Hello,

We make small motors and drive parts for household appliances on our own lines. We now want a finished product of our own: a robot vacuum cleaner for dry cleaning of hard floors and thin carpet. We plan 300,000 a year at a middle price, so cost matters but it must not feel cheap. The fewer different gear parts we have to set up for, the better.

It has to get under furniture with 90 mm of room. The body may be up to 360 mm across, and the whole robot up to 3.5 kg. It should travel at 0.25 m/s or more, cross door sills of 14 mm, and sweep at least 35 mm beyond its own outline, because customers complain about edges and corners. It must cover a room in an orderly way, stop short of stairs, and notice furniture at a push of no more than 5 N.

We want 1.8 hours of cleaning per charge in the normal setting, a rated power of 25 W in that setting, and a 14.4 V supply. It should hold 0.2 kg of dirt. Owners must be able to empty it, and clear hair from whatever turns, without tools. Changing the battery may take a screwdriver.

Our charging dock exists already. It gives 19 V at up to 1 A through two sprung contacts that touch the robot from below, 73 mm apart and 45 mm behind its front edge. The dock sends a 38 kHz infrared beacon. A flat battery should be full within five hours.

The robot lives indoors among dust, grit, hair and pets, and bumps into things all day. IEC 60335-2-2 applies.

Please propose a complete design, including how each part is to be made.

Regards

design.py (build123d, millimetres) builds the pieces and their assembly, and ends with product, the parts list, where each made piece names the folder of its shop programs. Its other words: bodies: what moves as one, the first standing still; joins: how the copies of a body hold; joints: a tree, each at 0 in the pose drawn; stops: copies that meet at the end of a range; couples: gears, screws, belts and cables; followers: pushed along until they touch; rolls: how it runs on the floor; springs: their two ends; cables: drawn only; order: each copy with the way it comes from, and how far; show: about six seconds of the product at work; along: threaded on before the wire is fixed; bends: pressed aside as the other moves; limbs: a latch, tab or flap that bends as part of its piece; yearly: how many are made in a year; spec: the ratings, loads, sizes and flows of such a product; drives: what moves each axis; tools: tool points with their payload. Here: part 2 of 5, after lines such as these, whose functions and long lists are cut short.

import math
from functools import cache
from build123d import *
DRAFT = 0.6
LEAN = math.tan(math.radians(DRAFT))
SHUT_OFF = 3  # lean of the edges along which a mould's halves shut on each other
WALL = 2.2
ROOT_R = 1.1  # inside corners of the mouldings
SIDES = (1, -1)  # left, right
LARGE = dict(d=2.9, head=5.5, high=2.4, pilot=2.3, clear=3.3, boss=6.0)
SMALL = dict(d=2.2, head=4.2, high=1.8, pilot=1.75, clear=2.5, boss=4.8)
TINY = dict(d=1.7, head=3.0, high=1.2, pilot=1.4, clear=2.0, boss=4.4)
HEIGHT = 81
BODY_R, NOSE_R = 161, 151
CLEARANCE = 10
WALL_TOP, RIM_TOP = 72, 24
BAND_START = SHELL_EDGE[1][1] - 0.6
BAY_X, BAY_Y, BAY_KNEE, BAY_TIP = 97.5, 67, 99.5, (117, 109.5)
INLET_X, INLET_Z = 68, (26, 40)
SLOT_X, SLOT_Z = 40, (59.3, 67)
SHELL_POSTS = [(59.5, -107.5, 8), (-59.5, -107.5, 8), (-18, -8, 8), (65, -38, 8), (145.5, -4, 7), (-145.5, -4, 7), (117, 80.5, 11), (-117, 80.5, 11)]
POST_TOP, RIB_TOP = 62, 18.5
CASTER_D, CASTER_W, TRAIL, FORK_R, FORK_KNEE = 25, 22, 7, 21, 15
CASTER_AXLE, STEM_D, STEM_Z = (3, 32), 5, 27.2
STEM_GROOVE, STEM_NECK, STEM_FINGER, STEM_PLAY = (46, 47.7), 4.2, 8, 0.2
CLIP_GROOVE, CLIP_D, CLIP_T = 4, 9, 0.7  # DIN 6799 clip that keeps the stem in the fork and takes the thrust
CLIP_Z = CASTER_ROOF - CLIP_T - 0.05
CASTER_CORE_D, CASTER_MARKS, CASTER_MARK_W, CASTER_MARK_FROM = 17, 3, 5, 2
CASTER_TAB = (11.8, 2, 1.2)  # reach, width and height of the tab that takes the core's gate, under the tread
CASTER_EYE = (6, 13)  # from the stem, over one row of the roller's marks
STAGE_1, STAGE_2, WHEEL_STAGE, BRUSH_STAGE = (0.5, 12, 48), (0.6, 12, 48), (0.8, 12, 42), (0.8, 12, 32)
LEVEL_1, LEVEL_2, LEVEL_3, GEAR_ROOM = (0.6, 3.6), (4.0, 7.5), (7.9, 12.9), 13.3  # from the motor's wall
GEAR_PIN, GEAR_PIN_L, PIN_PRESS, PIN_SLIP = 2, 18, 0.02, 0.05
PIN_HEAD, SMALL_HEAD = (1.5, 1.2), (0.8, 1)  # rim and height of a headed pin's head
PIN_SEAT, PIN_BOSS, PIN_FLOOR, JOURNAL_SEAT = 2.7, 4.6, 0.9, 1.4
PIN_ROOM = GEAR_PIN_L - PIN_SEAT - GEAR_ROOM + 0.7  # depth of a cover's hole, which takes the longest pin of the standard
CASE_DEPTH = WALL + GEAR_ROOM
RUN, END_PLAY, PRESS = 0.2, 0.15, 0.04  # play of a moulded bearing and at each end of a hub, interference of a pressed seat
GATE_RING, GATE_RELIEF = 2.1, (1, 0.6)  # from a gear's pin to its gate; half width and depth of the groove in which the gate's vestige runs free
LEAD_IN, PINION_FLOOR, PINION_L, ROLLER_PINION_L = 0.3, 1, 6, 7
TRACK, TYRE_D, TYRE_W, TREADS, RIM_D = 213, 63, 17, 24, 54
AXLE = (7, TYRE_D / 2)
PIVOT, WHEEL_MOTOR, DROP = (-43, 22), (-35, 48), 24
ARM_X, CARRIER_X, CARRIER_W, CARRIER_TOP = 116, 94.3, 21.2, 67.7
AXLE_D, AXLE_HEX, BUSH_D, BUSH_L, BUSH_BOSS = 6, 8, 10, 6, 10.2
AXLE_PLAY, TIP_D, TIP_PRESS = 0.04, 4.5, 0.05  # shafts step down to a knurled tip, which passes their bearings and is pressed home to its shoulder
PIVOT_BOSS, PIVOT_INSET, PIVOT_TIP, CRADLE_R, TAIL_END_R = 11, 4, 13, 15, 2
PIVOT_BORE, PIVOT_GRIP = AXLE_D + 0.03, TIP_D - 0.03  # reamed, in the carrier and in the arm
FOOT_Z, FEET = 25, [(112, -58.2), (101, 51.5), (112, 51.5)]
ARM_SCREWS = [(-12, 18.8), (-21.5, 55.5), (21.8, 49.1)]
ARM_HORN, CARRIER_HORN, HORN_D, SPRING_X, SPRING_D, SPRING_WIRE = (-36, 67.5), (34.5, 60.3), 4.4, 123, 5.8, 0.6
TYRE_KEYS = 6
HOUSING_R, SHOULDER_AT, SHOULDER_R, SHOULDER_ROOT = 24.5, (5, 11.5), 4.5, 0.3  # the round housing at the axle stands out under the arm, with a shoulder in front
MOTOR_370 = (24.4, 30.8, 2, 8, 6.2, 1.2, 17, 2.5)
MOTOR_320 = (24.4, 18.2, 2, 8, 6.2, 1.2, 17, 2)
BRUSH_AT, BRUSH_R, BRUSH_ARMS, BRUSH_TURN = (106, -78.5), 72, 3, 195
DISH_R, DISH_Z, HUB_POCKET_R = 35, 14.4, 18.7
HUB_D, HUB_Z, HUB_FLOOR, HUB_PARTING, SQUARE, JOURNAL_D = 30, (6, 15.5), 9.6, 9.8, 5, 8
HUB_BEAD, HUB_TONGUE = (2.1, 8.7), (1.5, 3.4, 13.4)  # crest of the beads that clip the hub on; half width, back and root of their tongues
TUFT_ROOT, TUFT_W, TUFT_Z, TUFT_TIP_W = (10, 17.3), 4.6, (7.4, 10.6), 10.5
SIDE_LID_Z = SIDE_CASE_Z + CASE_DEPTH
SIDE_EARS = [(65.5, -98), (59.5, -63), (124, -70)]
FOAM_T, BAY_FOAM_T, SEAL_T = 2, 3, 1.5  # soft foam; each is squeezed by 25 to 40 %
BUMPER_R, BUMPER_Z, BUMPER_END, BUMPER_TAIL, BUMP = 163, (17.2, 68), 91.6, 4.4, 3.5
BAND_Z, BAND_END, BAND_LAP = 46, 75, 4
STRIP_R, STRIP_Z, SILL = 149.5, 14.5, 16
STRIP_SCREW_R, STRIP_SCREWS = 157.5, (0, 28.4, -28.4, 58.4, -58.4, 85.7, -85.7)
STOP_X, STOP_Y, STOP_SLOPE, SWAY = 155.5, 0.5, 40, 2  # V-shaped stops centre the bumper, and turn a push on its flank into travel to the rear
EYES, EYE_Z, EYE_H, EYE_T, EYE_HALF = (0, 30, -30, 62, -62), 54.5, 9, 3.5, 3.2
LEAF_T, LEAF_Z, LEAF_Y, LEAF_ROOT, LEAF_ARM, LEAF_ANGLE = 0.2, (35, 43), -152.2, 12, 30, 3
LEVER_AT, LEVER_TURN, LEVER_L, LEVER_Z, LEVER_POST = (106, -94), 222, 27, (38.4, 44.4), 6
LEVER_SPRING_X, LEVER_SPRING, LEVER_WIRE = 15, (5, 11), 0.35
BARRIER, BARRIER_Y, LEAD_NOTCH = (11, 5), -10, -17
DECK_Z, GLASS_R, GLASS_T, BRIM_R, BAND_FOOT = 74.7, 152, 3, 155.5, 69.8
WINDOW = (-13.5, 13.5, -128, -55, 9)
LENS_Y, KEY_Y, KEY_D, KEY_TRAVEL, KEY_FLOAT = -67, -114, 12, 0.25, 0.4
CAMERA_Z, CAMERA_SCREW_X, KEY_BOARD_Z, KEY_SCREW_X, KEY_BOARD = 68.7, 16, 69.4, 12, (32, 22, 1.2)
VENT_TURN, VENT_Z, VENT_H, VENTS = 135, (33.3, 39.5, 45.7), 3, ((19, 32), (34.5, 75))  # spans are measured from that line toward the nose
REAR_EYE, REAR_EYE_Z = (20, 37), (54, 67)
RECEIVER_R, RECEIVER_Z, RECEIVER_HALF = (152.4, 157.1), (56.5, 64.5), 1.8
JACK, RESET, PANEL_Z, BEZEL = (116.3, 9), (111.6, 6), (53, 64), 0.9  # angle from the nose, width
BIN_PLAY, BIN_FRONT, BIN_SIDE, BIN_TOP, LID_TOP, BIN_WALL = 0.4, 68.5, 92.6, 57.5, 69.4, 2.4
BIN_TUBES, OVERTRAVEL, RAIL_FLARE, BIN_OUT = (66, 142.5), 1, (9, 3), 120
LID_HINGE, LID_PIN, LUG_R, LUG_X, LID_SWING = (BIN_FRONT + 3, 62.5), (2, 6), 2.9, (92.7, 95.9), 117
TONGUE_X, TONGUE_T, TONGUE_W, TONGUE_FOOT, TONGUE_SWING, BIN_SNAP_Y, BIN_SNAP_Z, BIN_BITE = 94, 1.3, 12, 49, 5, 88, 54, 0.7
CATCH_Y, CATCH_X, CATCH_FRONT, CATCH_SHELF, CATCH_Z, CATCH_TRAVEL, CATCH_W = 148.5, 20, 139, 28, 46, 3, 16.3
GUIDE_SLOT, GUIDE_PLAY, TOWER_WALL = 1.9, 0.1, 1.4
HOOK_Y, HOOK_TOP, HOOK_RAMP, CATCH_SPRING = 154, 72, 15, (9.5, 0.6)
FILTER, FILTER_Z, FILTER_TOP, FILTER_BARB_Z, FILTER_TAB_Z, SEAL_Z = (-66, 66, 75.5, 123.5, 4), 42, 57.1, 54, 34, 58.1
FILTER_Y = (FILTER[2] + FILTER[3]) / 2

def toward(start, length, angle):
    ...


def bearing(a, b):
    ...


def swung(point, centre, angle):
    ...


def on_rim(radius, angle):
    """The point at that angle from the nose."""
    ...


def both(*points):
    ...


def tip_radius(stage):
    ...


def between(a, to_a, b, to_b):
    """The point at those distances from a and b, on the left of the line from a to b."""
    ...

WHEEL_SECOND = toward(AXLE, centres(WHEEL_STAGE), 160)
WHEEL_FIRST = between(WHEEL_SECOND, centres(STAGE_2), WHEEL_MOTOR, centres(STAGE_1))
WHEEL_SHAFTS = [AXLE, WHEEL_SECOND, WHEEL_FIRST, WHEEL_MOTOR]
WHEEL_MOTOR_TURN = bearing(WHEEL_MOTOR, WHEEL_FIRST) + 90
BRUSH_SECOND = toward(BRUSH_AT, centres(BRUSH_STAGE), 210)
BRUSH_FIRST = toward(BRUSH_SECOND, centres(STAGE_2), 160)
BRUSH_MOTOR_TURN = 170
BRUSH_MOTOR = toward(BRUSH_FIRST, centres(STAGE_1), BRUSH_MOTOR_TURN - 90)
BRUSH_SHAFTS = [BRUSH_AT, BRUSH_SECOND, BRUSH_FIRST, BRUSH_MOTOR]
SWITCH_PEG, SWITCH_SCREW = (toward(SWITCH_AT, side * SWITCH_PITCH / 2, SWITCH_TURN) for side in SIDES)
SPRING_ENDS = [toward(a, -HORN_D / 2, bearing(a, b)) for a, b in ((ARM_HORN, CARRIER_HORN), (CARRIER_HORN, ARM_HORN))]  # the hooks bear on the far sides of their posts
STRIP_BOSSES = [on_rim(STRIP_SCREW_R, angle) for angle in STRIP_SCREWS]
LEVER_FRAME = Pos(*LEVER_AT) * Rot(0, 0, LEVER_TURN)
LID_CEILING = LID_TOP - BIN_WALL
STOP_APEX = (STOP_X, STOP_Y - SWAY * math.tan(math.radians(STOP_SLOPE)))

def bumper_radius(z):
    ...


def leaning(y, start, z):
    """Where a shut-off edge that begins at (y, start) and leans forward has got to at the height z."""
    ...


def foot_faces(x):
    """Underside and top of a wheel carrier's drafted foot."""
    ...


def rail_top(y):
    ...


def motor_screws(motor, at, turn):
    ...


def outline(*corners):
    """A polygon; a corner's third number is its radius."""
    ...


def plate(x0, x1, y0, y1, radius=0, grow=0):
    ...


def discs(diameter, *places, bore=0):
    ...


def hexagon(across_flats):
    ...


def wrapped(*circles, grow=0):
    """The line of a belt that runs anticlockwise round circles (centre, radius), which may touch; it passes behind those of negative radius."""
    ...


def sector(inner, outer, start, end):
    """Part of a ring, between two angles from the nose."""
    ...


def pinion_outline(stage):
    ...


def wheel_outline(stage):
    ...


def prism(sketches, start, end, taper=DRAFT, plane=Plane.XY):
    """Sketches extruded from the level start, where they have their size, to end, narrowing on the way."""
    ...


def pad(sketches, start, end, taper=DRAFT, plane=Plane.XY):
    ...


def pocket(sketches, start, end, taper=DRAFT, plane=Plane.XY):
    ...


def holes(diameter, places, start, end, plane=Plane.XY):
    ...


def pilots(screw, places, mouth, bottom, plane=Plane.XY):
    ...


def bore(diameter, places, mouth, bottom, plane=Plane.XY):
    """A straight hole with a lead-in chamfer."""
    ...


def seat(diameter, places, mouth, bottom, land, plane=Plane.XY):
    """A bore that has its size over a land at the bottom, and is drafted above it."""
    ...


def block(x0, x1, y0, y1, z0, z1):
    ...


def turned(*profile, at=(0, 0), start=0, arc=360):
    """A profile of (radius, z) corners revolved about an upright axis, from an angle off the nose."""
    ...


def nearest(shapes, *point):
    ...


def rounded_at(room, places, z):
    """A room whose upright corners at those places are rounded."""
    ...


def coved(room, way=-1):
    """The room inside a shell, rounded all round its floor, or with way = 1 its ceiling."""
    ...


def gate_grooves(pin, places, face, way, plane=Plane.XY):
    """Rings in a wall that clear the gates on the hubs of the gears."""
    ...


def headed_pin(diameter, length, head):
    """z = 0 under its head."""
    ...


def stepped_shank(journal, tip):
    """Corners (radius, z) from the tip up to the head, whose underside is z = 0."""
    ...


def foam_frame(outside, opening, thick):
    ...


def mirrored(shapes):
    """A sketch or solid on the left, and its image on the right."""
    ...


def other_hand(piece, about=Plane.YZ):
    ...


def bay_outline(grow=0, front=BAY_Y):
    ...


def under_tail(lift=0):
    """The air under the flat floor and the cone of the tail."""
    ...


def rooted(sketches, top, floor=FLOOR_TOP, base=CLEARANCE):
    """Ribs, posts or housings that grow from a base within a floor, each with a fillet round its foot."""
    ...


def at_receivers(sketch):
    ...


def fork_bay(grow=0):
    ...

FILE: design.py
def axle_head_room(reach=FORK_R):
    return prism(discs(CASTER_AXLE[0] + 2 * SMALL_HEAD[0] + 0.4, (TRAIL, CASTER_D / 2)), CASTER_AXLE[1] / 2, reach, 0, Plane.YZ)


@cache
def make_caster_fork():
    half, top, knee = CASTER_W / 2 + 0.6, 29, FORK_KNEE
    axle = (TRAIL, CASTER_D / 2)
    with BuildPart() as part:
        add(turned((0, 7), (8, 7), (FORK_R, knee), (FORK_R - 0.2, top), (0, top)))
        room = turned((0, 9), (7.4, 9), (FORK_R - 2.2, knee + 1), (FORK_R - 2, top), (0, top))
        add(room - prism(fork_bay(2.1), 5, top + 1, SHUT_OFF), mode=Mode.SUBTRACT)
        pad(discs(STEM_D + 4.4), top, CLIP_Z - 0.05)
        pocket(fork_bay(), 5, STEM_Z - 1.2, SHUT_OFF)
        # Ears of the axle, on cheeks from the roof that are hollowed from above
        add(mirrored(prism(discs(5.6, axle), half, CASTER_AXLE[1] / 2 + 0.5, 0, Plane.YZ)))
        pad(mirrored(plate(half - 0.05, CASTER_AXLE[1] / 2 + 0.6, TRAIL - 2.85, TRAIL + 2.85)), axle[1], STEM_Z - 1, -DRAFT)
        pocket(mirrored(plate(half + 1.8, FORK_R - 3.5, TRAIL - 1.4, TRAIL + 1.4, 0.5)), top, knee + 1.5)
        holes(CASTER_AXLE[0] - PRESS, [axle], -FORK_R, FORK_R, Plane.YZ)
        add(axle_head_room(), mode=Mode.SUBTRACT)
        pocket(discs(STEM_D + RUN - 0.05), CLIP_Z, STEM_Z, -DRAFT)
        holes(STEM_D + 3.4, [(0, 0)], 20, STEM_Z)
        holes(6, [CASTER_EYE], 20, top)  # the sensor looks through here
    return part.part


def caster_barrel():
    r, w = CASTER_D / 2, CASTER_W / 2
    with BuildPart() as part:
        with BuildSketch(Plane.XZ):
            with BuildLine():
                crown = ThreePointArc((r - 2.4, -w), (r, 0), (r - 2.4, w))
                Polyline(crown @ 1, (0, w), (0, -w), crown @ 0)
            make_face()
        revolve(axis=Axis.Z)
    return part.part


def caster_marks(side):
    return [Rot(0, 0, 360 * (k + (side > 0) / 2) / CASTER_MARKS - 90) * plate(CASTER_CORE_D / 2 - 1, CASTER_D, -CASTER_MARK_W / 2, CASTER_MARK_W / 2) for k in range(CASTER_MARKS)]


def caster_spokes():
    """The white core; its lugs key the tread, and their ends are the marks that the sensor counts."""
    with BuildPart() as part:
        for side in SIDES:
            pad(discs(CASTER_CORE_D), 0, side * CASTER_W / 2)
            pad(caster_marks(side), side * CASTER_MARK_FROM, side * CASTER_W / 2)
        reach, width, height = CASTER_TAB
        pad(plate(-reach, 0, -width / 2, width / 2), 0, height, 0)
    return part.part


@cache
def make_caster_roller():
    w = CASTER_W / 2
    with BuildPart() as part:
        add(caster_spokes() & caster_barrel())
        for side in SIDES:
            pocket(discs(CASTER_CORE_D - 4, bore=6.2), side * w, side, 1)
            pad(discs(6.2), side * w, side * (w + 0.4), 0)
            seat(CASTER_AXLE[0] + RUN, [(0, 0)], side * (w + 0.4), 0, 4)
    return part.part


@cache
def make_caster_tread():
    with BuildPart() as part:
        add(caster_barrel() - caster_spokes())
    return part.part


@cache
def make_caster_axle():
    return headed_pin(*CASTER_AXLE, SMALL_HEAD)


def stem_grooves():
    """Diameter, start and end of the grooves for the clip and for the chassis' beads."""
    foot = STEM_Z - STEM_PLAY
    return [(d, low - foot, high - foot) for d, low, high in ((CLIP_GROOVE, CLIP_Z, CLIP_Z + CLIP_T + 0.05), (STEM_NECK, *STEM_GROOVE))]


STEM_L = STEM_GROOVE[1] + 2 - STEM_Z + STEM_PLAY


@cache
def make_caster_stem():
    r, (rim, head) = STEM_D / 2, PIN_HEAD
    grooves = [corner for d, low, high in stem_grooves() for corner in ((r, low), (d / 2, low), (d / 2, high), (r, high))]
    with BuildPart() as part:
        add(turned((0, -head), (r + rim, -head), (r + rim, 0), (r, 0), *grooves, (r, STEM_L - 0.4), (r - 0.4, STEM_L), (0, STEM_L)))
    return part.part


# Top

def skirt_radius(z):
    return BODY_R - (z - RIM_TOP) * LEAN


def vent_plane(side):
    """Square to the pull of the slide that forms one skirt's openings; its y is the robot's z."""
    out = on_rim(1, side * VENT_TURN)
    return Plane((0, 0, 0), x_dir=(-out[1], out[0], 0), z_dir=(*out, 0))


def on_skirt(side, across, heights, radius=0, grow=0):
    return plate(-side * across[0], -side * across[1], *heights, radius, grow)


def panel_span(angle, width):
    slant, outer = math.radians(VENT_TURN - angle), skirt_radius(PANEL_Z[0])
    return [radius * math.sin(slant) + way * width / 2 * math.cos(slant) for radius, way in ((outer - WALL - 0.3, -1), (outer, 1))]


def skirt_openings(side):
    vents = [on_skirt(side, span, (z - VENT_H / 2, z + VENT_H / 2), 1.2) for span in VENTS for z in VENT_Z[:3 if side > 0 else 2]]
    service = [on_skirt(side, panel_span(*unit), PANEL_Z, 0.3) for unit in (JACK, RESET) if side < 0]
    return prism([*vents, on_skirt(side, REAR_EYE, REAR_EYE_Z, 2.5), *service], 130, BODY_R + 3, 0, vent_plane(side)) - prism(discs(2 * BODY_R - 8), 0, HEIGHT, 0)


def behind_bumper():
    """The room behind the front ends of the skirts."""
    knee = leaning(BAND_START, RIM_TOP, DECK_Z)
    return prism(outline((BAND_START, RIM_TOP), (300, RIM_TOP), (300, HEIGHT), (knee + (HEIGHT - DECK_Z) * LEAN, HEIGHT), (knee, DECK_Z)), -300, 300, 0, Plane.YZ)


@cache
def make_top_shell():
    bed, foot = HEIGHT - GLASS_T - 0.2, skirt_radius(BAND_FOOT)
    with BuildPart() as part:
        add(turned((0, DECK_Z), (BRIM_R, DECK_Z), (BRIM_R - 0.2, HEIGHT - 0.5), (BRIM_R - 0.7, HEIGHT), (GLASS_R + 1, HEIGHT), (GLASS_R + 0.9, bed), (0, bed)))
        # Sloping band round the rear half, with a skirt on each side of the bin
        band = turned((BRIM_R - 4, DECK_Z + 1), (BRIM_R - 4, DECK_Z), (BRIM_R - 0.8, DECK_Z, 2 * ROOT_R), (foot - WALL, BAND_FOOT), (skirt_radius(RIM_TOP) - WALL, RIM_TOP), (skirt_radius(RIM_TOP), RIM_TOP), (foot, BAND_FOOT + 0.4), (BRIM_R + 1.3, HEIGHT - 0.4), (BRIM_R - 1.5, HEIGHT - 0.1))
        add((band & behind_bumper()) - prism(bay_outline(0.75), RIM_TOP - 1, BAND_FOOT))
        # Screw bosses, ribs over the bin, the rib that its hook catches
        posts = [post[:2] for post in SHELL_POSTS]
        add(rooted(discs(LARGE["boss"] + 0.7, *posts), POST_TOP, DECK_Z, DECK_Z + 1))
        add(rooted(discs(SMALL["boss"] + 0.2, *both((CAMERA_SCREW_X, LENS_Y))), CAMERA_Z, DECK_Z, DECK_Z + 1))
        add(rooted(discs(SMALL["boss"] + 0.2, *both((KEY_SCREW_X, KEY_Y))), KEY_BOARD_Z, DECK_Z, DECK_Z + 1))
        add(rooted([rib for x, end in ((32, 146), (84, 124)) for rib in mirrored(plate(x - 0.7, x + 0.7, BAY_Y + BAY_FOAM_T, end))], LID_TOP + 0.3, DECK_Z, DECK_Z + 1))
        pad(plate(-BAY_X, BAY_X, BAY_Y - 2.1, BAY_Y - 0.7), DECK_Z, WALL_TOP + 0.1)
        rings = [sector(r - 0.9, r + 0.9, -115, 115) for r in (44, 103, 138)]
        pad(rings + [Rot(0, 0, side * angle) * plate(-0.9, 0.9, -138, -44) for side in SIDES for angle in (20, 45, 68, 90)], DECK_Z, DECK_Z - 1.9, 0)
        pad(plate(-12, 12, HOOK_Y, HOOK_Y + 2.2), DECK_Z + 1.5, BAND_FOOT)
        pad(at_receivers(discs(2.4, (0, -RECEIVER_R[0] - 0.5))), DECK_Z, RECEIVER_Z[1] + 0.1)  # pegs that keep the rear sensors down
        pilots(LARGE, posts, POST_TOP, DECK_Z)
        pilots(SMALL, both((CAMERA_SCREW_X, LENS_Y), (KEY_SCREW_X, KEY_Y)), CAMERA_Z, DECK_Z + 0.6)
        holes(13, [(0, LENS_Y)], DECK_Z, HEIGHT)
        holes(KEY_D + 4, [(0, KEY_Y)], DECK_Z, HEIGHT)
        for side in SIDES:
            add(skirt_openings(side), mode=Mode.SUBTRACT)
    return part.part


@cache
def make_glass():
    with BuildPart() as part:
        add(turned((0, -0.2), (GLASS_R, -0.2), (GLASS_R, GLASS_T - 0.5), (GLASS_R - 0.5, GLASS_T), (0, GLASS_T)))
        pocket(plate(*WINDOW, grow=1), -1, GLASS_T, 0)
    return part.part


@cache
def make_camera_window():
    with BuildPart() as part:
        pad(plate(*WINDOW, grow=0.4), 0, GLASS_T + 0.2, 3)
        holes(KEY_D + 0.5, [(0, KEY_Y)], 0, GLASS_T + 1)
        pocket(discs(12, (0, LENS_Y)), 0, 1.6, 8)  # thinner over the lens
    return part.part


KEY_FOOT = -KEY_FLOAT - 1.2


@cache
def make_start_key():
    """It rests on the switch, its flange clear of the window; z = 0 is the window's underside."""
    r, top = KEY_D / 2, GLASS_T + 0.2
    stem = KEY_BOARD_Z + 5 - (HEIGHT - top)
    with BuildPart() as part:
        add(turned((0, stem), (1.6, stem), (1.8, top - 1.8), (r - 1.7, top - 1.8), (r - 1.5, KEY_FOOT), (r + 1.2, KEY_FOOT), (r + 1.2, -KEY_FLOAT), (r, -KEY_FLOAT), (r - 0.1, top, 0.6), (0, top)))
    return part.part


def skirt_shell(outside, inside):
    return turned(*[(skirt_radius(z) - depth, z) for z, depth in ((40, outside), (BAND_FOOT, outside), (BAND_FOOT, inside), (40, inside))]).moved(vent_plane(1).location.inverse())


@cache
def make_rear_window():
    """Tinted pane beside the bin, with a flange behind the skirt; z runs outward."""
    with BuildPart() as part:
        add(prism(on_skirt(1, REAR_EYE, REAR_EYE_Z, 2.5, -0.1), BODY_R - 15, BODY_R, 0) & skirt_shell(0, WALL + 0.5))
        add(prism(on_skirt(1, REAR_EYE, REAR_EYE_Z, 2.5, 1.5), BODY_R - 15, BODY_R, 0) & skirt_shell(WALL + 0.02, WALL + 1.2))
    return part.part


@cache
def make_right_rear_window():
    return other_hand(make_rear_window())


# Bumper

def bumper_band(low, high, start, end, outside=0, inside=WALL):
    return turned(*[(bumper_radius(z) - depth, z) for z, depth in ((low, outside), (high, outside), (high, inside), (low, inside))], start=start, arc=end - start)


def leaf_tip():
    return toward((LEAF_ROOT, LEAF_Y - LEAF_T), LEAF_ARM, -LEAF_ANGLE)


def window_room(play=0):
    """The window's place, which laps over a tongue of the bumper."""
    lap, split = BAND_Z + BAND_LAP, bumper_radius(BAND_Z) - WALL / 2 + play
    section = (split + 0.05, BAND_Z), (175, BAND_Z), (175, HEIGHT), (145, HEIGHT), (145, lap), (split - 0.05, lap)
    return turned(*section) & prism(sector(150, 170, play - BAND_END, BAND_END - play), BUMPER_Z[1] + 1, BAND_Z, SHUT_OFF)


def ahead_of_ends(parting):
    """The room ahead of the bumper's ends, which lean forward above a piece's parting."""
    knee, top = (leaning(BUMPER_TAIL, BUMPER_Z[0], z) for z in (parting, HEIGHT))
    return prism(outline((-300, 0), (knee, 0), (knee, parting), (top, HEIGHT), (-300, HEIGHT)), -300, 300, 0, Plane.YZ)


def at_eyes(sketch):
    return [Rot(0, 0, angle) * sketch for angle in EYES]


@cache
def make_bumper():
    low, high = BUMPER_Z
    with BuildPart() as part:
        add(bumper_band(low, high, -BUMPER_END, BUMPER_END) & ahead_of_ends(low))
        face = bumper_radius(EYE_Z) - WALL
        pad(at_eyes(plate(-1, 1, -face - 0.5, 1.9 - face)), low, BAND_Z + BAND_LAP)  # the obstacle sensors stand on these ribs
        add(window_room(), mode=Mode.SUBTRACT)
        boss = wrapped(((0, -STRIP_SCREW_R), SMALL["boss"] / 2 + 0.2), ((0, -STRIP_SCREW_R - 2), SMALL["boss"] / 2))
        pad([Rot(0, 0, angle) * boss for angle in STRIP_SCREWS], low, low + 9)
        x, y = leaf_tip()
        pad(mirrored(plate(x - 5, x - 3, y - 2.8, y + 0.35)), low, LEAF_Z[1] + 1)  # the leaf spring bears here
        pilots(SMALL, STRIP_BOSSES, low, low + 9)
    return part.part


@cache
def make_bumper_window():
    with BuildPart() as part:
        add(bumper_band(BAND_Z, BUMPER_Z[1], -BUMPER_END, BUMPER_END) & window_room(0.03))
    return part.part


@cache
def make_bumper_cap():
    """Its lip slides between the chassis wall and the top shell."""
    r, z, lip = BUMPER_R, BUMPER_Z[1], WALL_TOP + 0.2
    with BuildPart() as part:
        add(turned((r, z), (r - 0.02, z + 1.4), (r - 2.4, HEIGHT - 2), (BRIM_R + BUMP + 0.4, HEIGHT - 2), (BRIM_R + BUMP + 0.2, lip + 2, 0.8), (NOSE_R - 2 - SWAY, lip + 2), (NOSE_R - 2 - SWAY, lip), (r - 4, lip, ROOT_R), (r - 3.8, z - 2.5), (r - WALL - 0.15, z - 2.5), (r - WALL - 0.1, z), start=-BUMPER_END, arc=2 * BUMPER_END))
        add(ahead_of_ends(z), mode=Mode.INTERSECT)
        pocket(mirrored(sector(140, NOSE_R - 1.5 + SWAY, 82, 95)), lip, lip + 2, 0)  # clears the top shell's bosses
        # Channels that hold the obstacle sensors against the window, each with a stop above
        back, face = bumper_radius(EYE_Z) - WALL - EYE_T + 0.05, r - WALL - 0.4
        pad(at_eyes(sector(back - 1.8, face, -EYE_HALF - 0.65, EYE_HALF + 0.65) - sector(back, 170, -EYE_HALF, EYE_HALF)), lip, EYE_Z - 0.5)
        pad(at_eyes(plate(-0.8, 0.8, -face, 0.5 - back)), lip, EYE_Z + EYE_H / 2 + 0.1)
    return part.part

@cache
def make_bumper_strip():
    low, outer = BUMPER_Z[0], bumper_radius(BUMPER_Z[0])
    relief = lambda a, b, r: outline(on_rim(146, a - 2), (*on_rim(r, a + 1), 4), (*on_rim(r, (a + b) / 2), 40), (*on_rim(r, b - 1), 4), on_rim(146, b + 2))
    with BuildPart() as part:
        add(turned((STRIP_R, low), (STRIP_R, STRIP_Z + 0.6), (STRIP_R + 0.6, STRIP_Z), (outer - 2.5, STRIP_Z), (outer, SILL + 0.6), (outer, low), start=-BUMPER_END, arc=2 * BUMPER_END))  # its bevel rides up a sill
        pocket([*mirrored(relief(4.6, 20.2, 157.6)), *mirrored(relief(64.4, 81, 158.3)), discs(2 * (HUB_POCKET_R + BUMP), *both(BRUSH_AT))], STRIP_Z, low, 0)
        (x, y), (x1, y1) = STOP_APEX, toward(STOP_APEX, SWAY, STOP_SLOPE)
        pad(mirrored(outline((x, y), (x1, y1), (x1, STOP_Y + 2.6), (2 * x - x1, STOP_Y + 2.6), (2 * x - x1, y1))), low, low + 3, 0)  # pegs in the notches of the chassis' ears
        holes(SMALL["clear"], STRIP_BOSSES, STRIP_Z, low)
        holes(SMALL["head"] + 0.6, STRIP_BOSSES, STRIP_Z, STRIP_Z + 1.5)
    return part.part


LEAF_BEND, LEAF_NOTCH = 4, (5.2, 1.5)


@cache
def make_leaf_spring():
    """Lies in x and z, its arms bent toward -y; z = 0 is its lower edge."""
    tip = toward((LEAF_ROOT, -LEAF_T), LEAF_ARM, -LEAF_ANGLE)
    back = (LEAF_ROOT + LEAF_T * math.tan(math.radians(LEAF_ANGLE / 2)), 0, LEAF_BEND + LEAF_T)
    half = [(LEAF_ROOT, -LEAF_T, LEAF_BEND), tip, toward(tip, LEAF_T, 90 - LEAF_ANGLE), back]
    with BuildPart() as part:
        pad(outline(*half, *[(-x, *rest) for x, *rest in half[::-1]]), 0, LEAF_Z[1] - LEAF_Z[0], 0)
        pocket(plate(-LEAF_NOTCH[0], LEAF_NOTCH[0], -1, 1), 0, LEAF_NOTCH[1], 0)
    return part.part


def lever_nose():
    """Centre of the lever's round nose, which touches the bumper, in the lever's own frame."""
    elbow, way = Vector(*tuple((LEVER_FRAME * Pos(LEVER_L, 0)).position)), Vector(*toward((0, 0), 1, LEVER_TURN + 90))
    reach = bumper_radius(LEVER_Z[0] + 3) - WALL - 2.02
    return LEVER_L, math.sqrt(elbow.dot(way) ** 2 + reach**2 - elbow.length**2) - elbow.dot(way)


@cache
def make_bump_lever():
    """Symmetric about z = 0, so that it serves both sides turned over."""
    half = (LEVER_Z[1] - LEVER_Z[0]) / 2
    with BuildPart() as part:
        with BuildSketch() as shape:
            Circle(LEVER_POST / 2 + 2)
            add(plate(0, LEVER_L, -1.5, 1.5))
            add(wrapped(((LEVER_L, 0), 1.8), (lever_nose(), 2)))
            add(plate(LEVER_L - 0.6, LEVER_L + 0.6, BARRIER_Y + 1, 0))  # flag
        extrude(shape.sketch, half, both=True)
        pad(discs(3, (LEVER_SPRING_X, 0)), 1, 4, 3, Plane.XZ)  # peg for the spring
        holes(LEVER_POST + RUN, [(0, 0)], -half, half)
    return part.part


# Bin

def bin_outline(inset=0, side=BIN_SIDE):
    """At the bin's rim. Its sides stand in from the bay's, and its wings stand back, so that it can be pushed past its place."""
    slope = (BAY_TIP[1] - BAY_KNEE) / (BAY_TIP[0] - BAY_X)
    wing = lambda x: (x, BAY_KNEE + OVERTRAVEL + (x - BAY_X) * slope + (inset - (BIN_TOP - CLEARANCE) * LEAN) * math.hypot(1, slope))
    half = [(side - inset - 0.35, BIN_FRONT + inset, max(2.5 - inset, 2)), (*wing(side - inset), ROOT_R + inset), wing(BAY_X + 40), (BAY_X + 40, 200)]
    with BuildSketch() as sketch:
        add(discs(2 * (BODY_R - 0.3 - inset)).rotate(Axis.Z, -90))
        add(outline(*half, *[(-x, *rest) for x, *rest in half[::-1]]), mode=Mode.INTERSECT)
        if inset > 0:
            fillet([tip for tip in sketch.vertices() if abs(tip.X) > BAY_X + 10], 2)
    return sketch.sketch


BIN_WIDTH = BAY_X + (BIN_TOP - CLEARANCE) * LEAN - BIN_PLAY  # half of it, over runners and eaves


def catch_shaft(grow=0):
    return plate(-CATCH_X, CATCH_X, CATCH_FRONT, 180, 4, grow)


def runner_line(lift=0):
    """Underside of the runners that ride on the rails, in (y, z); it is flared at the front."""
    length, rise = RAIL_FLARE
    knee = BIN_FRONT + length
    return [(y, rail_top(max(y, knee)) + up + lift) for y, up in ((BAY_Y - 10, rise), (BIN_FRONT, rise), (knee, 0), (BAY_KNEE + 3, 0))]


def catch_notch(reach=170):
    return prism(plate(-CATCH_W - 0.5, CATCH_W + 0.5, BODY_R - 6, reach), CATCH_Z - CATCH_TRAVEL, HEIGHT, -DRAFT)


@cache
def make_bin():
    tubes, stem, side = both(BIN_TUBES), (0, CATCH_Y), Plane.YZ
    with BuildPart() as part:
        pad(bin_outline(), BIN_TOP, CLEARANCE)
        # The floor and a runner stand out on each side, below and above the rail
        wide = prism(bin_outline(side=BIN_WIDTH), BIN_TOP, CLEARANCE)
        runner = prism(outline(*runner_line(-0.03), *runner_line(BIN_WALL)[::-1]), BIN_SIDE - 2, BAY_X, plane=side)
        add([wide & shape for shape in (under_tail(BIN_WALL), *mirrored(runner))])
        room = prism(bin_outline(BIN_WALL), BIN_TOP, CLEARANCE) - under_tail(BIN_WALL) - prism(catch_shaft(2.5), CLEARANCE, BIN_TOP + 1)
        room = coved(rounded_at(room, both((CATCH_X + 2.5, BODY_R - 5.5)), BIN_TOP - 15))
        add(room - prism(discs(7.6, *tubes), CLEARANCE, BIN_TOP + 1).solids(), mode=Mode.SUBTRACT)
        add(under_tail(), mode=Mode.SUBTRACT)
        # Shaft of the catch: hollow above and below its shelf, with guides that reach up to the hook
        pad(catch_shaft(TOWER_WALL) & bin_outline(), BIN_TOP, LID_TOP)
        inside = catch_shaft() & discs(2 * (BODY_R - 2.5))
        ribs = [rib for way in SIDES for rib in mirrored(plate(CATCH_X - 3.2, CATCH_X + 1, CATCH_Y + way * GUIDE_SLOT / 2, CATCH_Y + way * (GUIDE_SLOT / 2 + 2.1)))]
        above = rounded_at(prism(inside, LID_TOP, CATCH_SHELF + 2), both((CATCH_X, BODY_R - 4)), BIN_TOP)
        add(coved(above) - prism(ribs, CATCH_SHELF + 2, LID_TOP).solids(), mode=Mode.SUBTRACT)
        below = prism(catch_shaft() & discs(2 * (BODY_R - 2.7)), CLEARANCE, CATCH_SHELF)
        add(coved(rounded_at(below, both((CATCH_X, BODY_R - 4)), CATCH_SHELF - 8), 1), mode=Mode.SUBTRACT)
        pad([plate(-9.5, 9.5, CATCH_Y - 0.7, CATCH_Y + 0.7), plate(-0.7, 0.7, CATCH_FRONT - 0.5, BODY_R - 2.2), discs(13, stem)], CATCH_SHELF, CATCH_SHELF - 4)
        pocket(discs(10, stem), CATCH_SHELF - 4, CATCH_SHELF)
        holes(6.9, [stem], CATCH_SHELF, CATCH_SHELF + 2)
        add(catch_notch(), mode=Mode.SUBTRACT)
        grip = outline((-31, 134.5, 3), (-14, 136.5), (14, 136.5), (31, 134.5, 3), (39.5, 157), (0, 170), (-39.5, 157)) & discs(2 * (BODY_R - 3))
        add(prism(grip, CLEARANCE, 30, 0) & under_tail(0.6), mode=Mode.SUBTRACT)
        add(prism(discs(4, *tubes), BIN_TOP, CLEARANCE) - under_tail(BIN_WALL), mode=Mode.SUBTRACT)
        # Dirt inlet, lugs of the lid's hinge, barbs for its tongues
        pocket(plate(-INLET_X, INLET_X, *INLET_Z, 2), -BIN_FRONT + 1, -BIN_FRONT - 3.5, 0, Plane.XZ)
        lug = prism(wrapped((LID_HINGE, LUG_R), ((LID_HINGE[0] + 0.5, BIN_TOP - 6), LUG_R)), BIN_SIDE - 2, LUG_X[1], plane=side)
        add(mirrored(lug - prism(plate(0, LUG_X[0], 60, 80), BIN_TOP, LID_TOP, -DRAFT)))
        for way in SIDES:
            bore(LID_PIN[0] + PIN_SLIP, [LID_HINGE], way * LUG_X[1], way * BIN_SIDE, side)
        z, tip = BIN_SNAP_Z, TONGUE_X + BIN_BITE
        barb = outline((BIN_SIDE - 1, z), (TONGUE_X, z), (tip, z + 0.15), (tip, z + 0.7), (TONGUE_X - 0.5, z + 3), (BIN_SIDE - 1, z + 3))
        add(mirrored(prism(barb, -BIN_SNAP_Y - 2.7, -BIN_SNAP_Y + 2.7, 0, Plane.XZ)))
    return part.part


def loop_window(reach=FILTER[1] + 3):
    return block(FILTER[1] - 0.1, reach, FILTER_Y - 4.3, FILTER_Y + 4.3, FILTER_BARB_Z - 0.05, FILTER_TOP - 0.2)


def tongue_window():
    return block(TONGUE_X - 0.3, BAY_X + 1, BIN_SNAP_Y - 3, BIN_SNAP_Y + 3, BIN_SNAP_Z - 0.05, BIN_SNAP_Z + 3.2)


def lid_pin_hole(reach=BAY_X):
    return prism(discs(LID_PIN[0] + RUN, LID_HINGE), LUG_X[1] - LID_PIN[1] - 0.3, reach, 0, Plane.YZ)


def lid_slot():
    return prism(plate(-SLOT_X, SLOT_X, *SLOT_Z, 2), -BIN_FRONT + 1, -FILTER[2] - 4, DRAFT, Plane.XZ)


@cache
def make_bin_lid():
    ceiling, lip, flare, (y, z) = LID_CEILING, BIN_TOP - 2, (LID_TOP - BIN_TOP) * LEAN, LID_HINGE
    with BuildPart() as part:
        pad(bin_outline(-flare) - catch_shaft(TOWER_WALL + 0.25), LID_TOP, BIN_TOP)
        pad((bin_outline(-flare, BIN_WIDTH) & plate(-200, 200, y + 6, BAY_KNEE + 3)), LID_TOP, ceiling)  # eaves to lift it by
        # It is hollow round the rim on which the filter seals, and round the tunnel to the fan
        rim = prism([plate(*FILTER, grow=-0.8), plate(-SLOT_X - 2, SLOT_X + 2, BIN_FRONT + 1, FILTER[2] + 2)], ceiling, lip)
        add(coved(prism(bin_outline(BIN_WALL + 1.35) - catch_shaft(TOWER_WALL + BIN_WALL), BIN_TOP, ceiling) - rim.solids(), 1), mode=Mode.SUBTRACT)
        pad(bin_outline(BIN_WALL + 0.15) - bin_outline(BIN_WALL + 1.35) - catch_shaft(2.6) - discs(8.4, *both(BIN_TUBES)) - plate(-200, 200, 0, BAY_TIP[1] + 4), BIN_TOP, lip, 8)
        pad(discs(3.6, *both(BIN_TUBES)), ceiling, lip)
        # Room behind the filter, with ribs that bear on it
        ribs = prism([plate(x - 0.7, x + 0.7, FILTER[2] + 14, FILTER[3] - 2) for x in (-44, -15, 15, 44)], ceiling, SEAL_Z)
        add(coved(prism(plate(*FILTER, grow=-2.8), SEAL_Z, ceiling) - ribs.solids(), 1), mode=Mode.SUBTRACT)
        pocket(plate(*FILTER, grow=0.2), FILTER_Z, SEAL_Z)
        # Two loops hold the filter's frame, and run on below it as tabs for a thumb
        pad(mirrored(plate(FILTER[1] + 0.05, FILTER[1] + 1.95, FILTER_Y - 7, FILTER_Y + 7)), ceiling, FILTER_TAB_Z)
        add([*mirrored(loop_window()), lid_slot()], mode=Mode.SUBTRACT)
        # Its front edge rolls on the bin's rim; a tongue on each side springs over a barb, and its flared end takes a fingertip
        pocket(plate(BAY_Y, y, BIN_TOP - 1, z) - discs(2 * (z - BIN_TOP), LID_HINGE), -BAY_X, BAY_X, 0, Plane.YZ)
        x, t, knee = TONGUE_X, TONGUE_T, BIN_SNAP_Z - 2
        tongue = outline((x - 0.1, ceiling), (x + 0.06, knee), (x + 2, TONGUE_FOOT), (x + 3.1, TONGUE_FOOT + 0.7), (x + t + 0.06, knee + 0.4), (x + t, ceiling))
        add(mirrored(prism(tongue, -BIN_SNAP_Y - TONGUE_W / 2, -BIN_SNAP_Y + TONGUE_W / 2, 0, Plane.XZ) & prism(plate(90, 100, BIN_SNAP_Y - TONGUE_W / 2, BIN_SNAP_Y + TONGUE_W / 2), ceiling, 40)))
        add([*mirrored(tongue_window()), *mirrored(lid_pin_hole())], mode=Mode.SUBTRACT)
    return part.part


@cache
def make_filter_frame():
    x0, x1, y0, y1, _ = FILTER
    with BuildPart() as part:
        for end in (FILTER_Z, FILTER_TOP):
            pad(plate(*FILTER), FILTER_BARB_Z, end)
        barb = outline((x1 - 0.5, FILTER_BARB_Z), (x1 + 0.85, FILTER_BARB_Z), (x1 + 0.8, FILTER_BARB_Z + 0.6), (x1 - 0.5, FILTER_TOP - 0.2))
        add(mirrored(prism(barb, -FILTER_Y - 4, -FILTER_Y + 4, 0, Plane.XZ)))
        pocket(plate(*FILTER, grow=-1.7), BIN_TOP, FILTER_Z + 1.5)
        pad(plate(-0.9, 0.9, FILTER_Y - 12, FILTER_Y + 12), FILTER_Z, FILTER_TAB_Z)  # fin to pull it by
        step = (x1 - x0 - 8) / 4
        pocket([plate(x0 + 5 + k * step, x0 + 3 + (k + 1) * step, y0 + 4.5, y1 - 4.5, 2) for k in range(4)], FILTER_Z, FILTER_Z + 1.5, 0)
    return part.part


@cache
def make_filter_seal():
    """It bears on both the frame and the fine filter's border."""
    return foam_frame(plate(*FILTER, grow=-0.2), plate(*FILTER, grow=-3.2), SEAL_T)


@cache
def make_filter_sponge():
    with BuildPart() as part:
        pad(plate(*FILTER, grow=-1.9), 0, 4, 0)
    return part.part


@cache
def make_bin_catch():
    """Origin on the axis of its stem; drawn with z as in the robot."""
    top, front, stem = LID_TOP - 0.4, CATCH_Y - CATCH_FRONT - 0.7, 6.6
    hook = HOOK_Y - CATCH_Y
    face = plate(-CATCH_W, CATCH_W, CATCH_Z, top, 1.5)
    with BuildPart() as part:
        pad(face, 0, front, plane=Plane.XZ)
        add(prism(face, 0, -14, plane=Plane.XZ) & prism(discs(2 * BODY_R - 1, (0, -CATCH_Y)), 0, HEIGHT, 0))
        fin = lambda way, z: (way * (GUIDE_SLOT / 2 + (z - CATCH_SHELF - 2) * LEAN - GUIDE_PLAY), z)  # its guide fins follow the slot's draft
        pad(outline(fin(-1, CATCH_Z), fin(1, CATCH_Z), fin(1, top - 0.2), fin(-1, top - 0.2)), 0.7 - CATCH_X, CATCH_X - 0.7, 0, Plane.YZ)
        pocket(plate(-CATCH_W + 2, CATCH_W - 2, CATCH_Z + 2.2, top - 3.4, 2), -14, front - 2, 1.5, Plane.XZ)
        foot = hook - 0.8 - (HOOK_TOP - top + 0.2) / math.tan(math.radians(HOOK_RAMP))
        add(prism(outline((foot, top - 1), (hook, top - 1), (hook, HOOK_TOP), (hook - 0.8, HOOK_TOP), (foot, top - 0.2)), -9, 9, 0, Plane.YZ))
        pad(discs(stem), CATCH_Z + 0.5, CATCH_SHELF, 0)
        pilots(LARGE, [(0, 0)], CATCH_SHELF, CATCH_Z - 2)
    return part.part


@cache
def make_bay_gasket():
    """Foam between the bay's front wall and the bin; its y is the robot's z."""
    with BuildPart() as part:
        with BuildSketch() as shape:
            add(plate(-INLET_X, INLET_X, *INLET_Z, 2, 4))
            add(plate(-SLOT_X - 4, SLOT_X + 4, INLET_Z[1], SLOT_Z[1] + 3.2, 4))
            add([plate(-INLET_X, INLET_X, *INLET_Z, 2), plate(-SLOT_X, SLOT_X, *SLOT_Z, 2), plate(-SLOT_X, SLOT_X, INLET_Z[1] + 4, SLOT_Z[0] - 4, 2)], mode=Mode.SUBTRACT)
        extrude(shape.sketch, BAY_FOAM_T)
    return part.part


# Gears; z = 0 is the inner face of the wall that carries the motor

def pinion(stage, shaft, length):
    """Its bore is blind, so that it is pressed home on the shaft's end."""
    with BuildPart() as part:
        pad(pinion_outline(stage), 0, length, 0)
        bore(shaft - PRESS, [(0, 0)], 0, length - PINION_FLOOR)
    return part.part


def cluster(driven, driving, wheel_level, pinion_level, ends, pin):
    """A wheel and the next stage's pinion in one, with a hub from wall to wall. The hub's first end is wider, and takes the gate."""
    with BuildPart() as part:
        pad(wheel_outline(driven), *wheel_level, 0)
        pad(pinion_outline(driving), *pinion_level, 0)
        for end, rim in zip(ends, (GATE_RING + 0.7, 1.3)):
            pad(discs(pin + 2 * rim), sum(wheel_level) / 2, end)
        holes(pin + RUN, [(0, 0)], min(ends), max(ends))
    return part.part


@cache
def make_motor_pinion():
    return pinion(STAGE_1, MOTOR_370[2], PINION_L)


@cache
def make_first_gear():
    return cluster(STAGE_1, STAGE_2, LEVEL_1, (LEVEL_1[1], LEVEL_2[1] + 0.2), (END_PLAY, GEAR_ROOM - END_PLAY), GEAR_PIN)


@cache
def make_second_gear():
    return cluster(STAGE_2, WHEEL_STAGE, LEVEL_2, (LEVEL_2[1], LEVEL_3[1]), (END_PLAY, GEAR_ROOM - END_PLAY), GEAR_PIN)


def webbed_wheel(stage, level, hub):
    """Rim and hub of an output gear, with a web in the middle."""
    rim = 2 * tip_radius(stage) - 4.5 * stage[0] - 4.4
    with BuildPart() as part:
        pad(wheel_outline(stage), *level, 0)
        for face, way in zip(level, SIDES):
            pocket(discs(rim, bore=hub), face, face + way * 1.3, 5)
    return part.part


AXLE_HEAD = 4
INNER_BUSH = LEVEL_1[1] + 0.1


@cache
def make_axle_gear():
    with BuildPart() as part:
        add(webbed_wheel(WHEEL_STAGE, LEVEL_3, AXLE_HEX + 5.5))
        pad(discs(AXLE_D + 5), LEVEL_3[0], INNER_BUSH + 0.15)
        pocket(hexagon(AXLE_HEX + 0.04), LEVEL_3[1], LEVEL_3[1] - AXLE_HEAD)
        bore(AXLE_D - AXLE_PLAY - TIP_PRESS, [(0, 0)], LEVEL_3[1] - AXLE_HEAD, 0)
    return part.part


def bead_groove(reach=SQUARE):
    (x, z), r = HUB_BEAD, SQUARE / 2
    section = [(reach, z - 0.65), (r, z - 0.65), (x - 0.05, z - 0.15), (x - 0.05, z + 0.3), (r, z + 1.15), (reach, z + 1.15)]
    return prism(outline(*[(across, SIDE_LID_Z - height) for across, height in section]), -HUB_TONGUE[0] - 0.1, HUB_TONGUE[0] + 0.1, 0, Plane.XZ)


@cache
def make_brush_gear():
    """Output of a side brush drive, with its journal and the square for the brush."""
    shoulder = SIDE_LID_Z - HUB_Z[1]
    with BuildPart() as part:
        add(webbed_wheel(BRUSH_STAGE, LEVEL_3, JOURNAL_D + 3))
        pad(discs(4.3), LEVEL_3[0], END_PLAY - JOURNAL_SEAT)
        pad(discs(JOURNAL_D + 2.5), LEVEL_3[1], GEAR_ROOM - 0.1, 0)
        pad(discs(JOURNAL_D), LEVEL_3[1], shoulder)
        pad(plate(-SQUARE / 2, SQUARE / 2, -SQUARE / 2, SQUARE / 2, 0.5), shoulder, SIDE_LID_Z - HUB_Z[0] - 1.2)
        pocket(discs(2.7), SIDE_LID_Z - HUB_Z[0] - 1.2, LEVEL_3[0] + 1.5)
        add(mirrored(bead_groove()), mode=Mode.SUBTRACT)
    return part.part


def hexagon_shaft(head, journal, tip):
    with BuildPart() as part:
        add(turned(*stepped_shank(journal, tip), (0, 0)))
        pad(hexagon(AXLE_HEX), 0, head, 0)
    return part.part


AXLE_SEAT = ARM_X + WALL + LEVEL_3[1] - AXLE_HEAD
WHEEL_HUB = ARM_X - BUSH_BOSS - END_PLAY - (TRACK - TYRE_W) / 2
AXLE_SHANK = (AXLE_SEAT - ARM_X + BUSH_BOSS + END_PLAY, 7)


@cache
def make_wheel_axle():
    return hexagon_shaft(AXLE_HEAD, *AXLE_SHANK)


# Wheel modules; sketched in (y, z), with x = 0 on the piece's inboard face

def arm_outline(grow=0):
    """A flat belly from the pivot, then a shoulder down to the round housing of the axle's gear."""
    round_gear = tip_radius(WHEEL_STAGE) + 2.8
    root = (SHOULDER_AT[0] - SHOULDER_R - SHOULDER_ROOT, SHOULDER_AT[1] + 0.7)
    crown = between(SHOULDER_AT, HOUSING_R - SHOULDER_R, AXLE, HOUSING_R - round_gear)
    housing = [(root, -SHOULDER_ROOT), (SHOULDER_AT, SHOULDER_R), (crown, HOUSING_R), (AXLE, round_gear)]
    return wrapped(*housing, (ARM_SCREWS[2], 3.8), (WHEEL_MOTOR, CRADLE_R + 0.3), (PIVOT, 5.8), grow=grow)


def arm_horn():
    return wrapped((ARM_HORN, HORN_D / 2 + 1.3), ((ARM_HORN[0], ARM_HORN[1] - 6), 5))


def arm_tail():
    """The peg that meets the carrier's foot when the wheel has dropped."""
    return swung((PIVOT[0] - 8.8, foot_faces(ARM_X)[0] - TAIL_END_R), PIVOT, DROP)


@cache
def make_left_arm_case():
    side, shroud = Plane.YZ, CARRIER_X + 2.55 - ARM_X
    pins = [WHEEL_FIRST, WHEEL_SECOND]
    with BuildPart() as part:
        pad(arm_outline(), 0, CASE_DEPTH, plane=side)
        pocket(arm_outline(-2), CASE_DEPTH, WALL, plane=side)
        pad(discs(BUSH_D + 3.6, AXLE), WALL, WALL + INNER_BUSH, plane=side)
        fillet(nearest(part.faces(), WALL, *WHEEL_FIRST).edges(), ROOT_R)
        pad([discs(SMALL["boss"], *ARM_SCREWS), discs(TIP_D + 4.1, PIVOT)], WALL, CASE_DEPTH, plane=side)
        pad([arm_horn(), wrapped((PIVOT, 5), (arm_tail(), TAIL_END_R + 0.6))], 0, WALL, 0, side)
        pad(discs(HORN_D + 0.1, ARM_HORN), WALL, CASE_DEPTH, plane=side)
        # Inboard: bosses of bearing and gear pins, the peg that is the lower stop, and the cradle that is the upper stop
        pad(discs(BUSH_D + 4, AXLE), 0, -BUSH_BOSS, plane=side)
        pad(discs(PIN_BOSS, *pins), 0, WALL - PIN_SEAT - PIN_FLOOR, 3, side)
        pad(discs(2 * TAIL_END_R, arm_tail()), 0, -6, plane=side)
        pad(Pos(*WHEEL_MOTOR) * sector(MOTOR_370[0] / 2 + 0.3, CRADLE_R, 195, 345), 0, -12, plane=side)
        pad(Pos(*WHEEL_MOTOR) * sector(MOTOR_370[0] / 2 + 0.3, CRADLE_R - 1, 340, 405), 0, shroud, plane=side)  # shroud under the motor
        pocket(discs(AXLE_D + 1.6, AXLE), WALL, -BUSH_BOSS, plane=side)
        for mouth, way in ((-BUSH_BOSS, 1), (WALL + INNER_BUSH, -1)):
            seat(BUSH_D - PRESS, [AXLE], mouth, mouth + way * BUSH_L, 2.7, side)
        bore(PIVOT_GRIP, [PIVOT], 0, CASE_DEPTH, side)
        holes(MOTOR_370[4] + 0.1, [WHEEL_MOTOR], 0, WALL, side)
        holes(2.8, motor_screws(MOTOR_370, WHEEL_MOTOR, WHEEL_MOTOR_TURN), 0, WALL, side)
        bore(GEAR_PIN - PIN_PRESS, pins, WALL, WALL - PIN_SEAT, side)
        gate_grooves(GEAR_PIN, pins, WALL, -1, side)
        pilots(SMALL, ARM_SCREWS, CASE_DEPTH, WALL + 0.5, side)
    return part.part


@cache
def make_right_arm_case():
    return other_hand(make_left_arm_case())


ARM_SINK = 1.1


@cache
def make_left_arm_cover():
    side = Plane.YZ
    with BuildPart() as part:
        pad(arm_outline(-CASE_DEPTH * LEAN), 0, WALL, plane=side)
        fillet(part.faces().sort_by(Axis.X)[-1].edges(), WALL - 0.8)
        pad(arm_horn(), 0, WALL, 0, side)
        pad(discs(PIN_BOSS, *WHEEL_SHAFTS[1:3]), WALL, PIN_ROOM + PIN_FLOOR, 3, side)
        bore(GEAR_PIN + PIN_SLIP, WHEEL_SHAFTS[1:3], 0, PIN_ROOM, side)
        holes(SMALL["clear"], ARM_SCREWS, 0, WALL, side)
        holes(SMALL["head"] + 0.5, ARM_SCREWS, WALL - ARM_SINK, WALL, side)
    return part.part


@cache
def make_right_arm_cover():
    return other_hand(make_left_arm_cover())


PIVOT_SEAT = CARRIER_X - PIVOT_INSET - END_PLAY
PIVOT_SHANK = (ARM_X - PIVOT_SEAT, PIVOT_TIP)


@cache
def make_pivot_pin():
    """Pressed into the arm, it turns in the carrier's long boss, right over the tyre's line of load."""
    r, high = AXLE_D / 2 + PIN_HEAD[0], PIN_HEAD[1]
    with BuildPart() as part:
        add(turned(*stepped_shank(*PIVOT_SHANK), (r, 0), (r, high), (0, high)))
    return part.part


@cache
def make_left_carrier():
    side, top, rear = Plane.YZ, CARRIER_TOP, 45.2
    front = WHEEL_MOTOR[0] - CRADLE_R + (ARM_X - CARRIER_X - CARRIER_W) * LEAN  # inner face of the front wall, at the rim
    under, over = foot_faces(CARRIER_X)
    sweep = [(swung(WHEEL_MOTOR, PIVOT, -DROP * k), MOTOR_370[0] / 2 + 0.9) for k in (0, 1, 0.5)]
    with BuildPart() as part:
        # Fender with a foot at each end, on a side plate
        fender = outline((-62, under), (56, under), (56, over), (rear, over, 1), (rear, top, 30), (front - 2.2, top, 8), (front - 2.2, over, 1), (-62, over))
        pad(fender, 0, CARRIER_W, plane=side)
        pocket(outline((front, 0), (rear - 2.1, 0), (rear - 2.1, top - 2.1, 28), (front, top - 2.1, 6)), CARRIER_W, 2, plane=side)
        pad(outline((front + 0.4, under + 1), (front + 0.4, 15.7, 3), (-36, 15.7), (-31, 13), (rear - 2.6, 13, 3), (rear - 2.6, under + 1)), 0, 2, 0, side)
        # Boss of the pivot, tied to the fender's foot over its whole length
        boss = ARM_X - CARRIER_X - END_PLAY
        pad(discs(PIVOT_BOSS, PIVOT), 0, -PIVOT_INSET, plane=side)
        pad(discs(PIVOT_BOSS, PIVOT), 0, boss, plane=side)
        pad(wrapped((PIVOT, 2), ((front - 0.6, over + 1.2), 1.5)), 0, CARRIER_W, plane=side)
        # Post of the spring, with a lip; peg and screw boss of the drop switch
        post = SPRING_X - CARRIER_X
        pad(discs(HORN_D + 2 * post * LEAN, CARRIER_HORN), 0, post + 4.5, plane=side)
        pad(wrapped((CARRIER_HORN, HORN_D / 2 - 0.3), (toward(CARRIER_HORN, 1.8, 70), HORN_D / 2 - 0.3)), post + 3, post + 4.5, 0, side)
        pad(discs(TINY["clear"] - 0.05, SWITCH_PEG), 0, -4, plane=side)
        pad(discs(TINY["boss"], SWITCH_SCREW), 0, 5.5, plane=side)
        pilots(TINY, [SWITCH_SCREW], 0, 5.5, side)
        pocket(wrapped(*sweep), 0, 2, 0, side)
        bore(PIVOT_BORE, [PIVOT], -PIVOT_INSET, boss, side)
        holes(LARGE["clear"], [(x - CARRIER_X, y) for x, y in FEET], under - 1, over + 1)
    return part.part


@cache
def make_right_carrier():
    return other_hand(make_left_carrier())


def tyre_keys():
    return [Rot(0, 0, 360 * k / TYRE_KEYS) * plate(RIM_D / 2 - 1, RIM_D / 2 + 1.1, -1.1, 1.1) for k in range(TYRE_KEYS)]


@cache
def make_wheel():
    """z = 0 is its inboard face."""
    with BuildPart() as part:
        pad(discs(RIM_D + 0.2), 0, TYRE_W)
        pad(tyre_keys(), 0, TYRE_W)
        pocket(discs(RIM_D - 4), TYRE_W, WALL)
        pad(discs(TIP_D + 5.5), WALL, WHEEL_HUB)
        pad(discs(BUSH_D + 9.4, bore=BUSH_D + 6), WALL, TYRE_W - 3)  # labyrinth round the bearing boss
        fillet(part.edges().filter_by_position(Axis.Z, WALL - 0.01, WALL + 0.01), ROOT_R)
        pad([Rot(0, 0, 60 * k) * plate(9, RIM_D / 2 - 1.5, -0.7, 0.7) for k in range(6)], WALL, 10)
        seat(TIP_D - TIP_PRESS, [(0, 0)], WHEEL_HUB, 0, 4.5)
    return part.part


@cache
def make_tyre():
    """Two staggered rows of blocks on a band; z = 0 in the middle."""
    r, step = TYRE_D / 2, 360 / TREADS
    with BuildPart() as part:
        pad(discs(TYRE_D - 4, bore=RIM_D - 0.5), -TYRE_W / 2, TYRE_W / 2, 0)
        pocket(tyre_keys(), -TYRE_W / 2, TYRE_W / 2, 0)
        tread = Face(Wire([Edge.make_three_point_arc(*[toward((0, 0), r, a * step) for a in (-0.24, 0, 0.24)]),
                           *Wire.make_polygon([toward((0, 0), *p) for p in ((r, 0.24 * step), (r - 2.3, 0.33 * step), (r - 2.3, -0.33 * step), (r, -0.24 * step))], close=False).edges()]))
        for side in SIDES:
            pad([Rot(0, 0, step * (k + (side < 0) / 2)) * tread for k in range(TREADS)], side * 0.8, side * TYRE_W / 2, 0)
    return part.part


@cache
def make_wheel_spring():
    return coil(SPRING_D, SPRING_WIRE, math.dist(*SPRING_ENDS))


def coil(outer, wire, length):
    """The room that a spring takes, without its turns and hooks"""
    with BuildPart() as part:
        pad(discs(outer, bore=outer - 2 * wire), 0, length, 0)
    return part.part


@cache
def make_lever_spring():
    return coil(LEVER_SPRING[0], LEVER_WIRE, LEVER_SPRING[1])


@cache
def make_catch_spring():
    return coil(*CATCH_SPRING, CATCH_Z - CATCH_SHELF - 2)


# Side brush drives; sketched where they stand, with z = 0 on the piece's underside

def side_case_outline(grow=0):
    return wrapped((BRUSH_AT, tip_radius(BRUSH_STAGE) + 2.6), ((97.5, -54.3), -8.8), (BRUSH_MOTOR, 13.3), (BRUSH_FIRST, tip_radius(STAGE_1) + 2.7), (BRUSH_SECOND, tip_radius(STAGE_2) + 2.7), grow=grow)


def side_ears():
    return [wrapped((ear, 4), (toward(ear, 6, bearing(ear, shaft)), 5)) for ear, shaft in zip(SIDE_EARS, (BRUSH_FIRST, BRUSH_MOTOR, BRUSH_AT))]


@cache
def make_left_side_case():
    with BuildPart() as part:
        pad(side_case_outline(), CASE_DEPTH, 0)
        fillet(nearest(part.faces(), *BRUSH_FIRST, 0).edges(), ROOT_R + 1.9)
        pad(side_ears(), CASE_DEPTH - WALL, CASE_DEPTH, 0)
        pocket(side_case_outline(-1.9), CASE_DEPTH, WALL)
        fillet(nearest(part.faces(), *BRUSH_FIRST, WALL).edges(), ROOT_R)
        pad(discs(JOURNAL_D + 4, BRUSH_AT), 0, -2.6, 0)
        pad(discs(PIN_BOSS, *BRUSH_SHAFTS[1:3]), 0, WALL - PIN_SEAT - PIN_FLOOR, 3)
        seat(JOURNAL_D + RUN - 0.1, [BRUSH_AT], WALL, -2.6, 2.8)
        bore(GEAR_PIN - PIN_PRESS, BRUSH_SHAFTS[1:3], WALL, WALL - PIN_SEAT)
        holes(LARGE["clear"], SIDE_EARS, 0, CASE_DEPTH)
    return part.part


@cache
def make_right_side_case():
    return other_hand(make_left_side_case())


@cache
def make_left_side_lid():
    """It also carries the bump lever, its spring and its light barrier."""
    rest, low, high = -1.5 - LEVER_SPRING[1], LEVER_Z[0] - SIDE_LID_Z, LEVER_Z[1] - SIDE_LID_Z
    x, r = LEVER_SPRING_X, LEVER_SPRING[0] / 2
    with BuildPart() as part:
        with BuildSketch() as shape:
            add([side_case_outline(), *side_ears(), LEVER_FRAME * plate(-5.4, LEVER_L + 8, -15, 5, 4)])
        extrude(shape.sketch, WALL)
        pad(discs(LEVER_POST + 3, LEVER_AT), WALL, low - 0.1, 0)
        pad(discs(LEVER_POST, LEVER_AT), WALL, high + 0.15)
        pad(LEVER_FRAME * (plate(x - r - 1.7, x + r + 1.7, rest - 1.8, rest + 4) - plate(x - r - 0.15, x + r + 0.15, rest + 0.04, 0)), WALL, high)
        pad(LEVER_FRAME * plate(x - r - 1, x + r + 1, rest - 1, rest + 3.9), WALL, (low + high) / 2 - r - 0.1, 0)
        pocket(LEVER_FRAME * plate(LEVER_L - BARRIER[0] / 2, LEVER_L + BARRIER[0] / 2, BARRIER_Y - BARRIER[1] / 2, BARRIER_Y + BARRIER[1] / 2, 0.4), 0, WALL, 0)
        pilots(LARGE, [LEVER_AT], high + 0.15, 0)
        holes(LARGE["clear"], SIDE_EARS, 0, WALL)
        holes(MOTOR_320[4] + 0.1, [BRUSH_MOTOR], 0, WALL)
        holes(2.2, motor_screws(MOTOR_320, BRUSH_MOTOR, BRUSH_MOTOR_TURN), 0, WALL)
        pad(discs(PIN_BOSS, *BRUSH_SHAFTS[:3]), WALL, PIN_ROOM + PIN_FLOOR, 3)
        bore(GEAR_PIN + PIN_SLIP, BRUSH_SHAFTS[1:3], 0, PIN_ROOM)
        gate_grooves(GEAR_PIN, BRUSH_SHAFTS[1:3], 0, 1)
        bore(4.3, [BRUSH_AT], 0, JOURNAL_SEAT)
        holes(2.6, [BRUSH_AT], JOURNAL_SEAT, JOURNAL_SEAT + GATE_RELIEF[1])  # clears the gate on the journal's end
    return part.part


@cache
def make_right_side_lid():
    return other_hand(make_left_side_lid())

def round_hub(shape):
    return [Rot(0, 0, 360 * k / BRUSH_ARMS) * shape for k in range(BRUSH_ARMS)]


def tuft_roots():
    return prism(round_hub(plate(*TUFT_ROOT, -TUFT_W / 2, TUFT_W / 2)), *TUFT_Z, 0)


def hub_socket(end=HUB_Z[0]):
    return prism(plate(-SQUARE / 2, SQUARE / 2, -SQUARE / 2, SQUARE / 2, 0.3, 0.06), HUB_Z[1], end)


def hub_slits():
    """They part the tongues from the socket's wall, and lean where they open into it."""
    half, back, root = HUB_TONGUE
    slits = [plate(SQUARE / 2, back + 0.5, y - 0.3, y + 0.3) for y in (half + 0.45, -half - 0.45)]
    return prism([sketch for slit in slits for sketch in mirrored(slit)], root, HUB_Z[0], -SHUT_OFF)
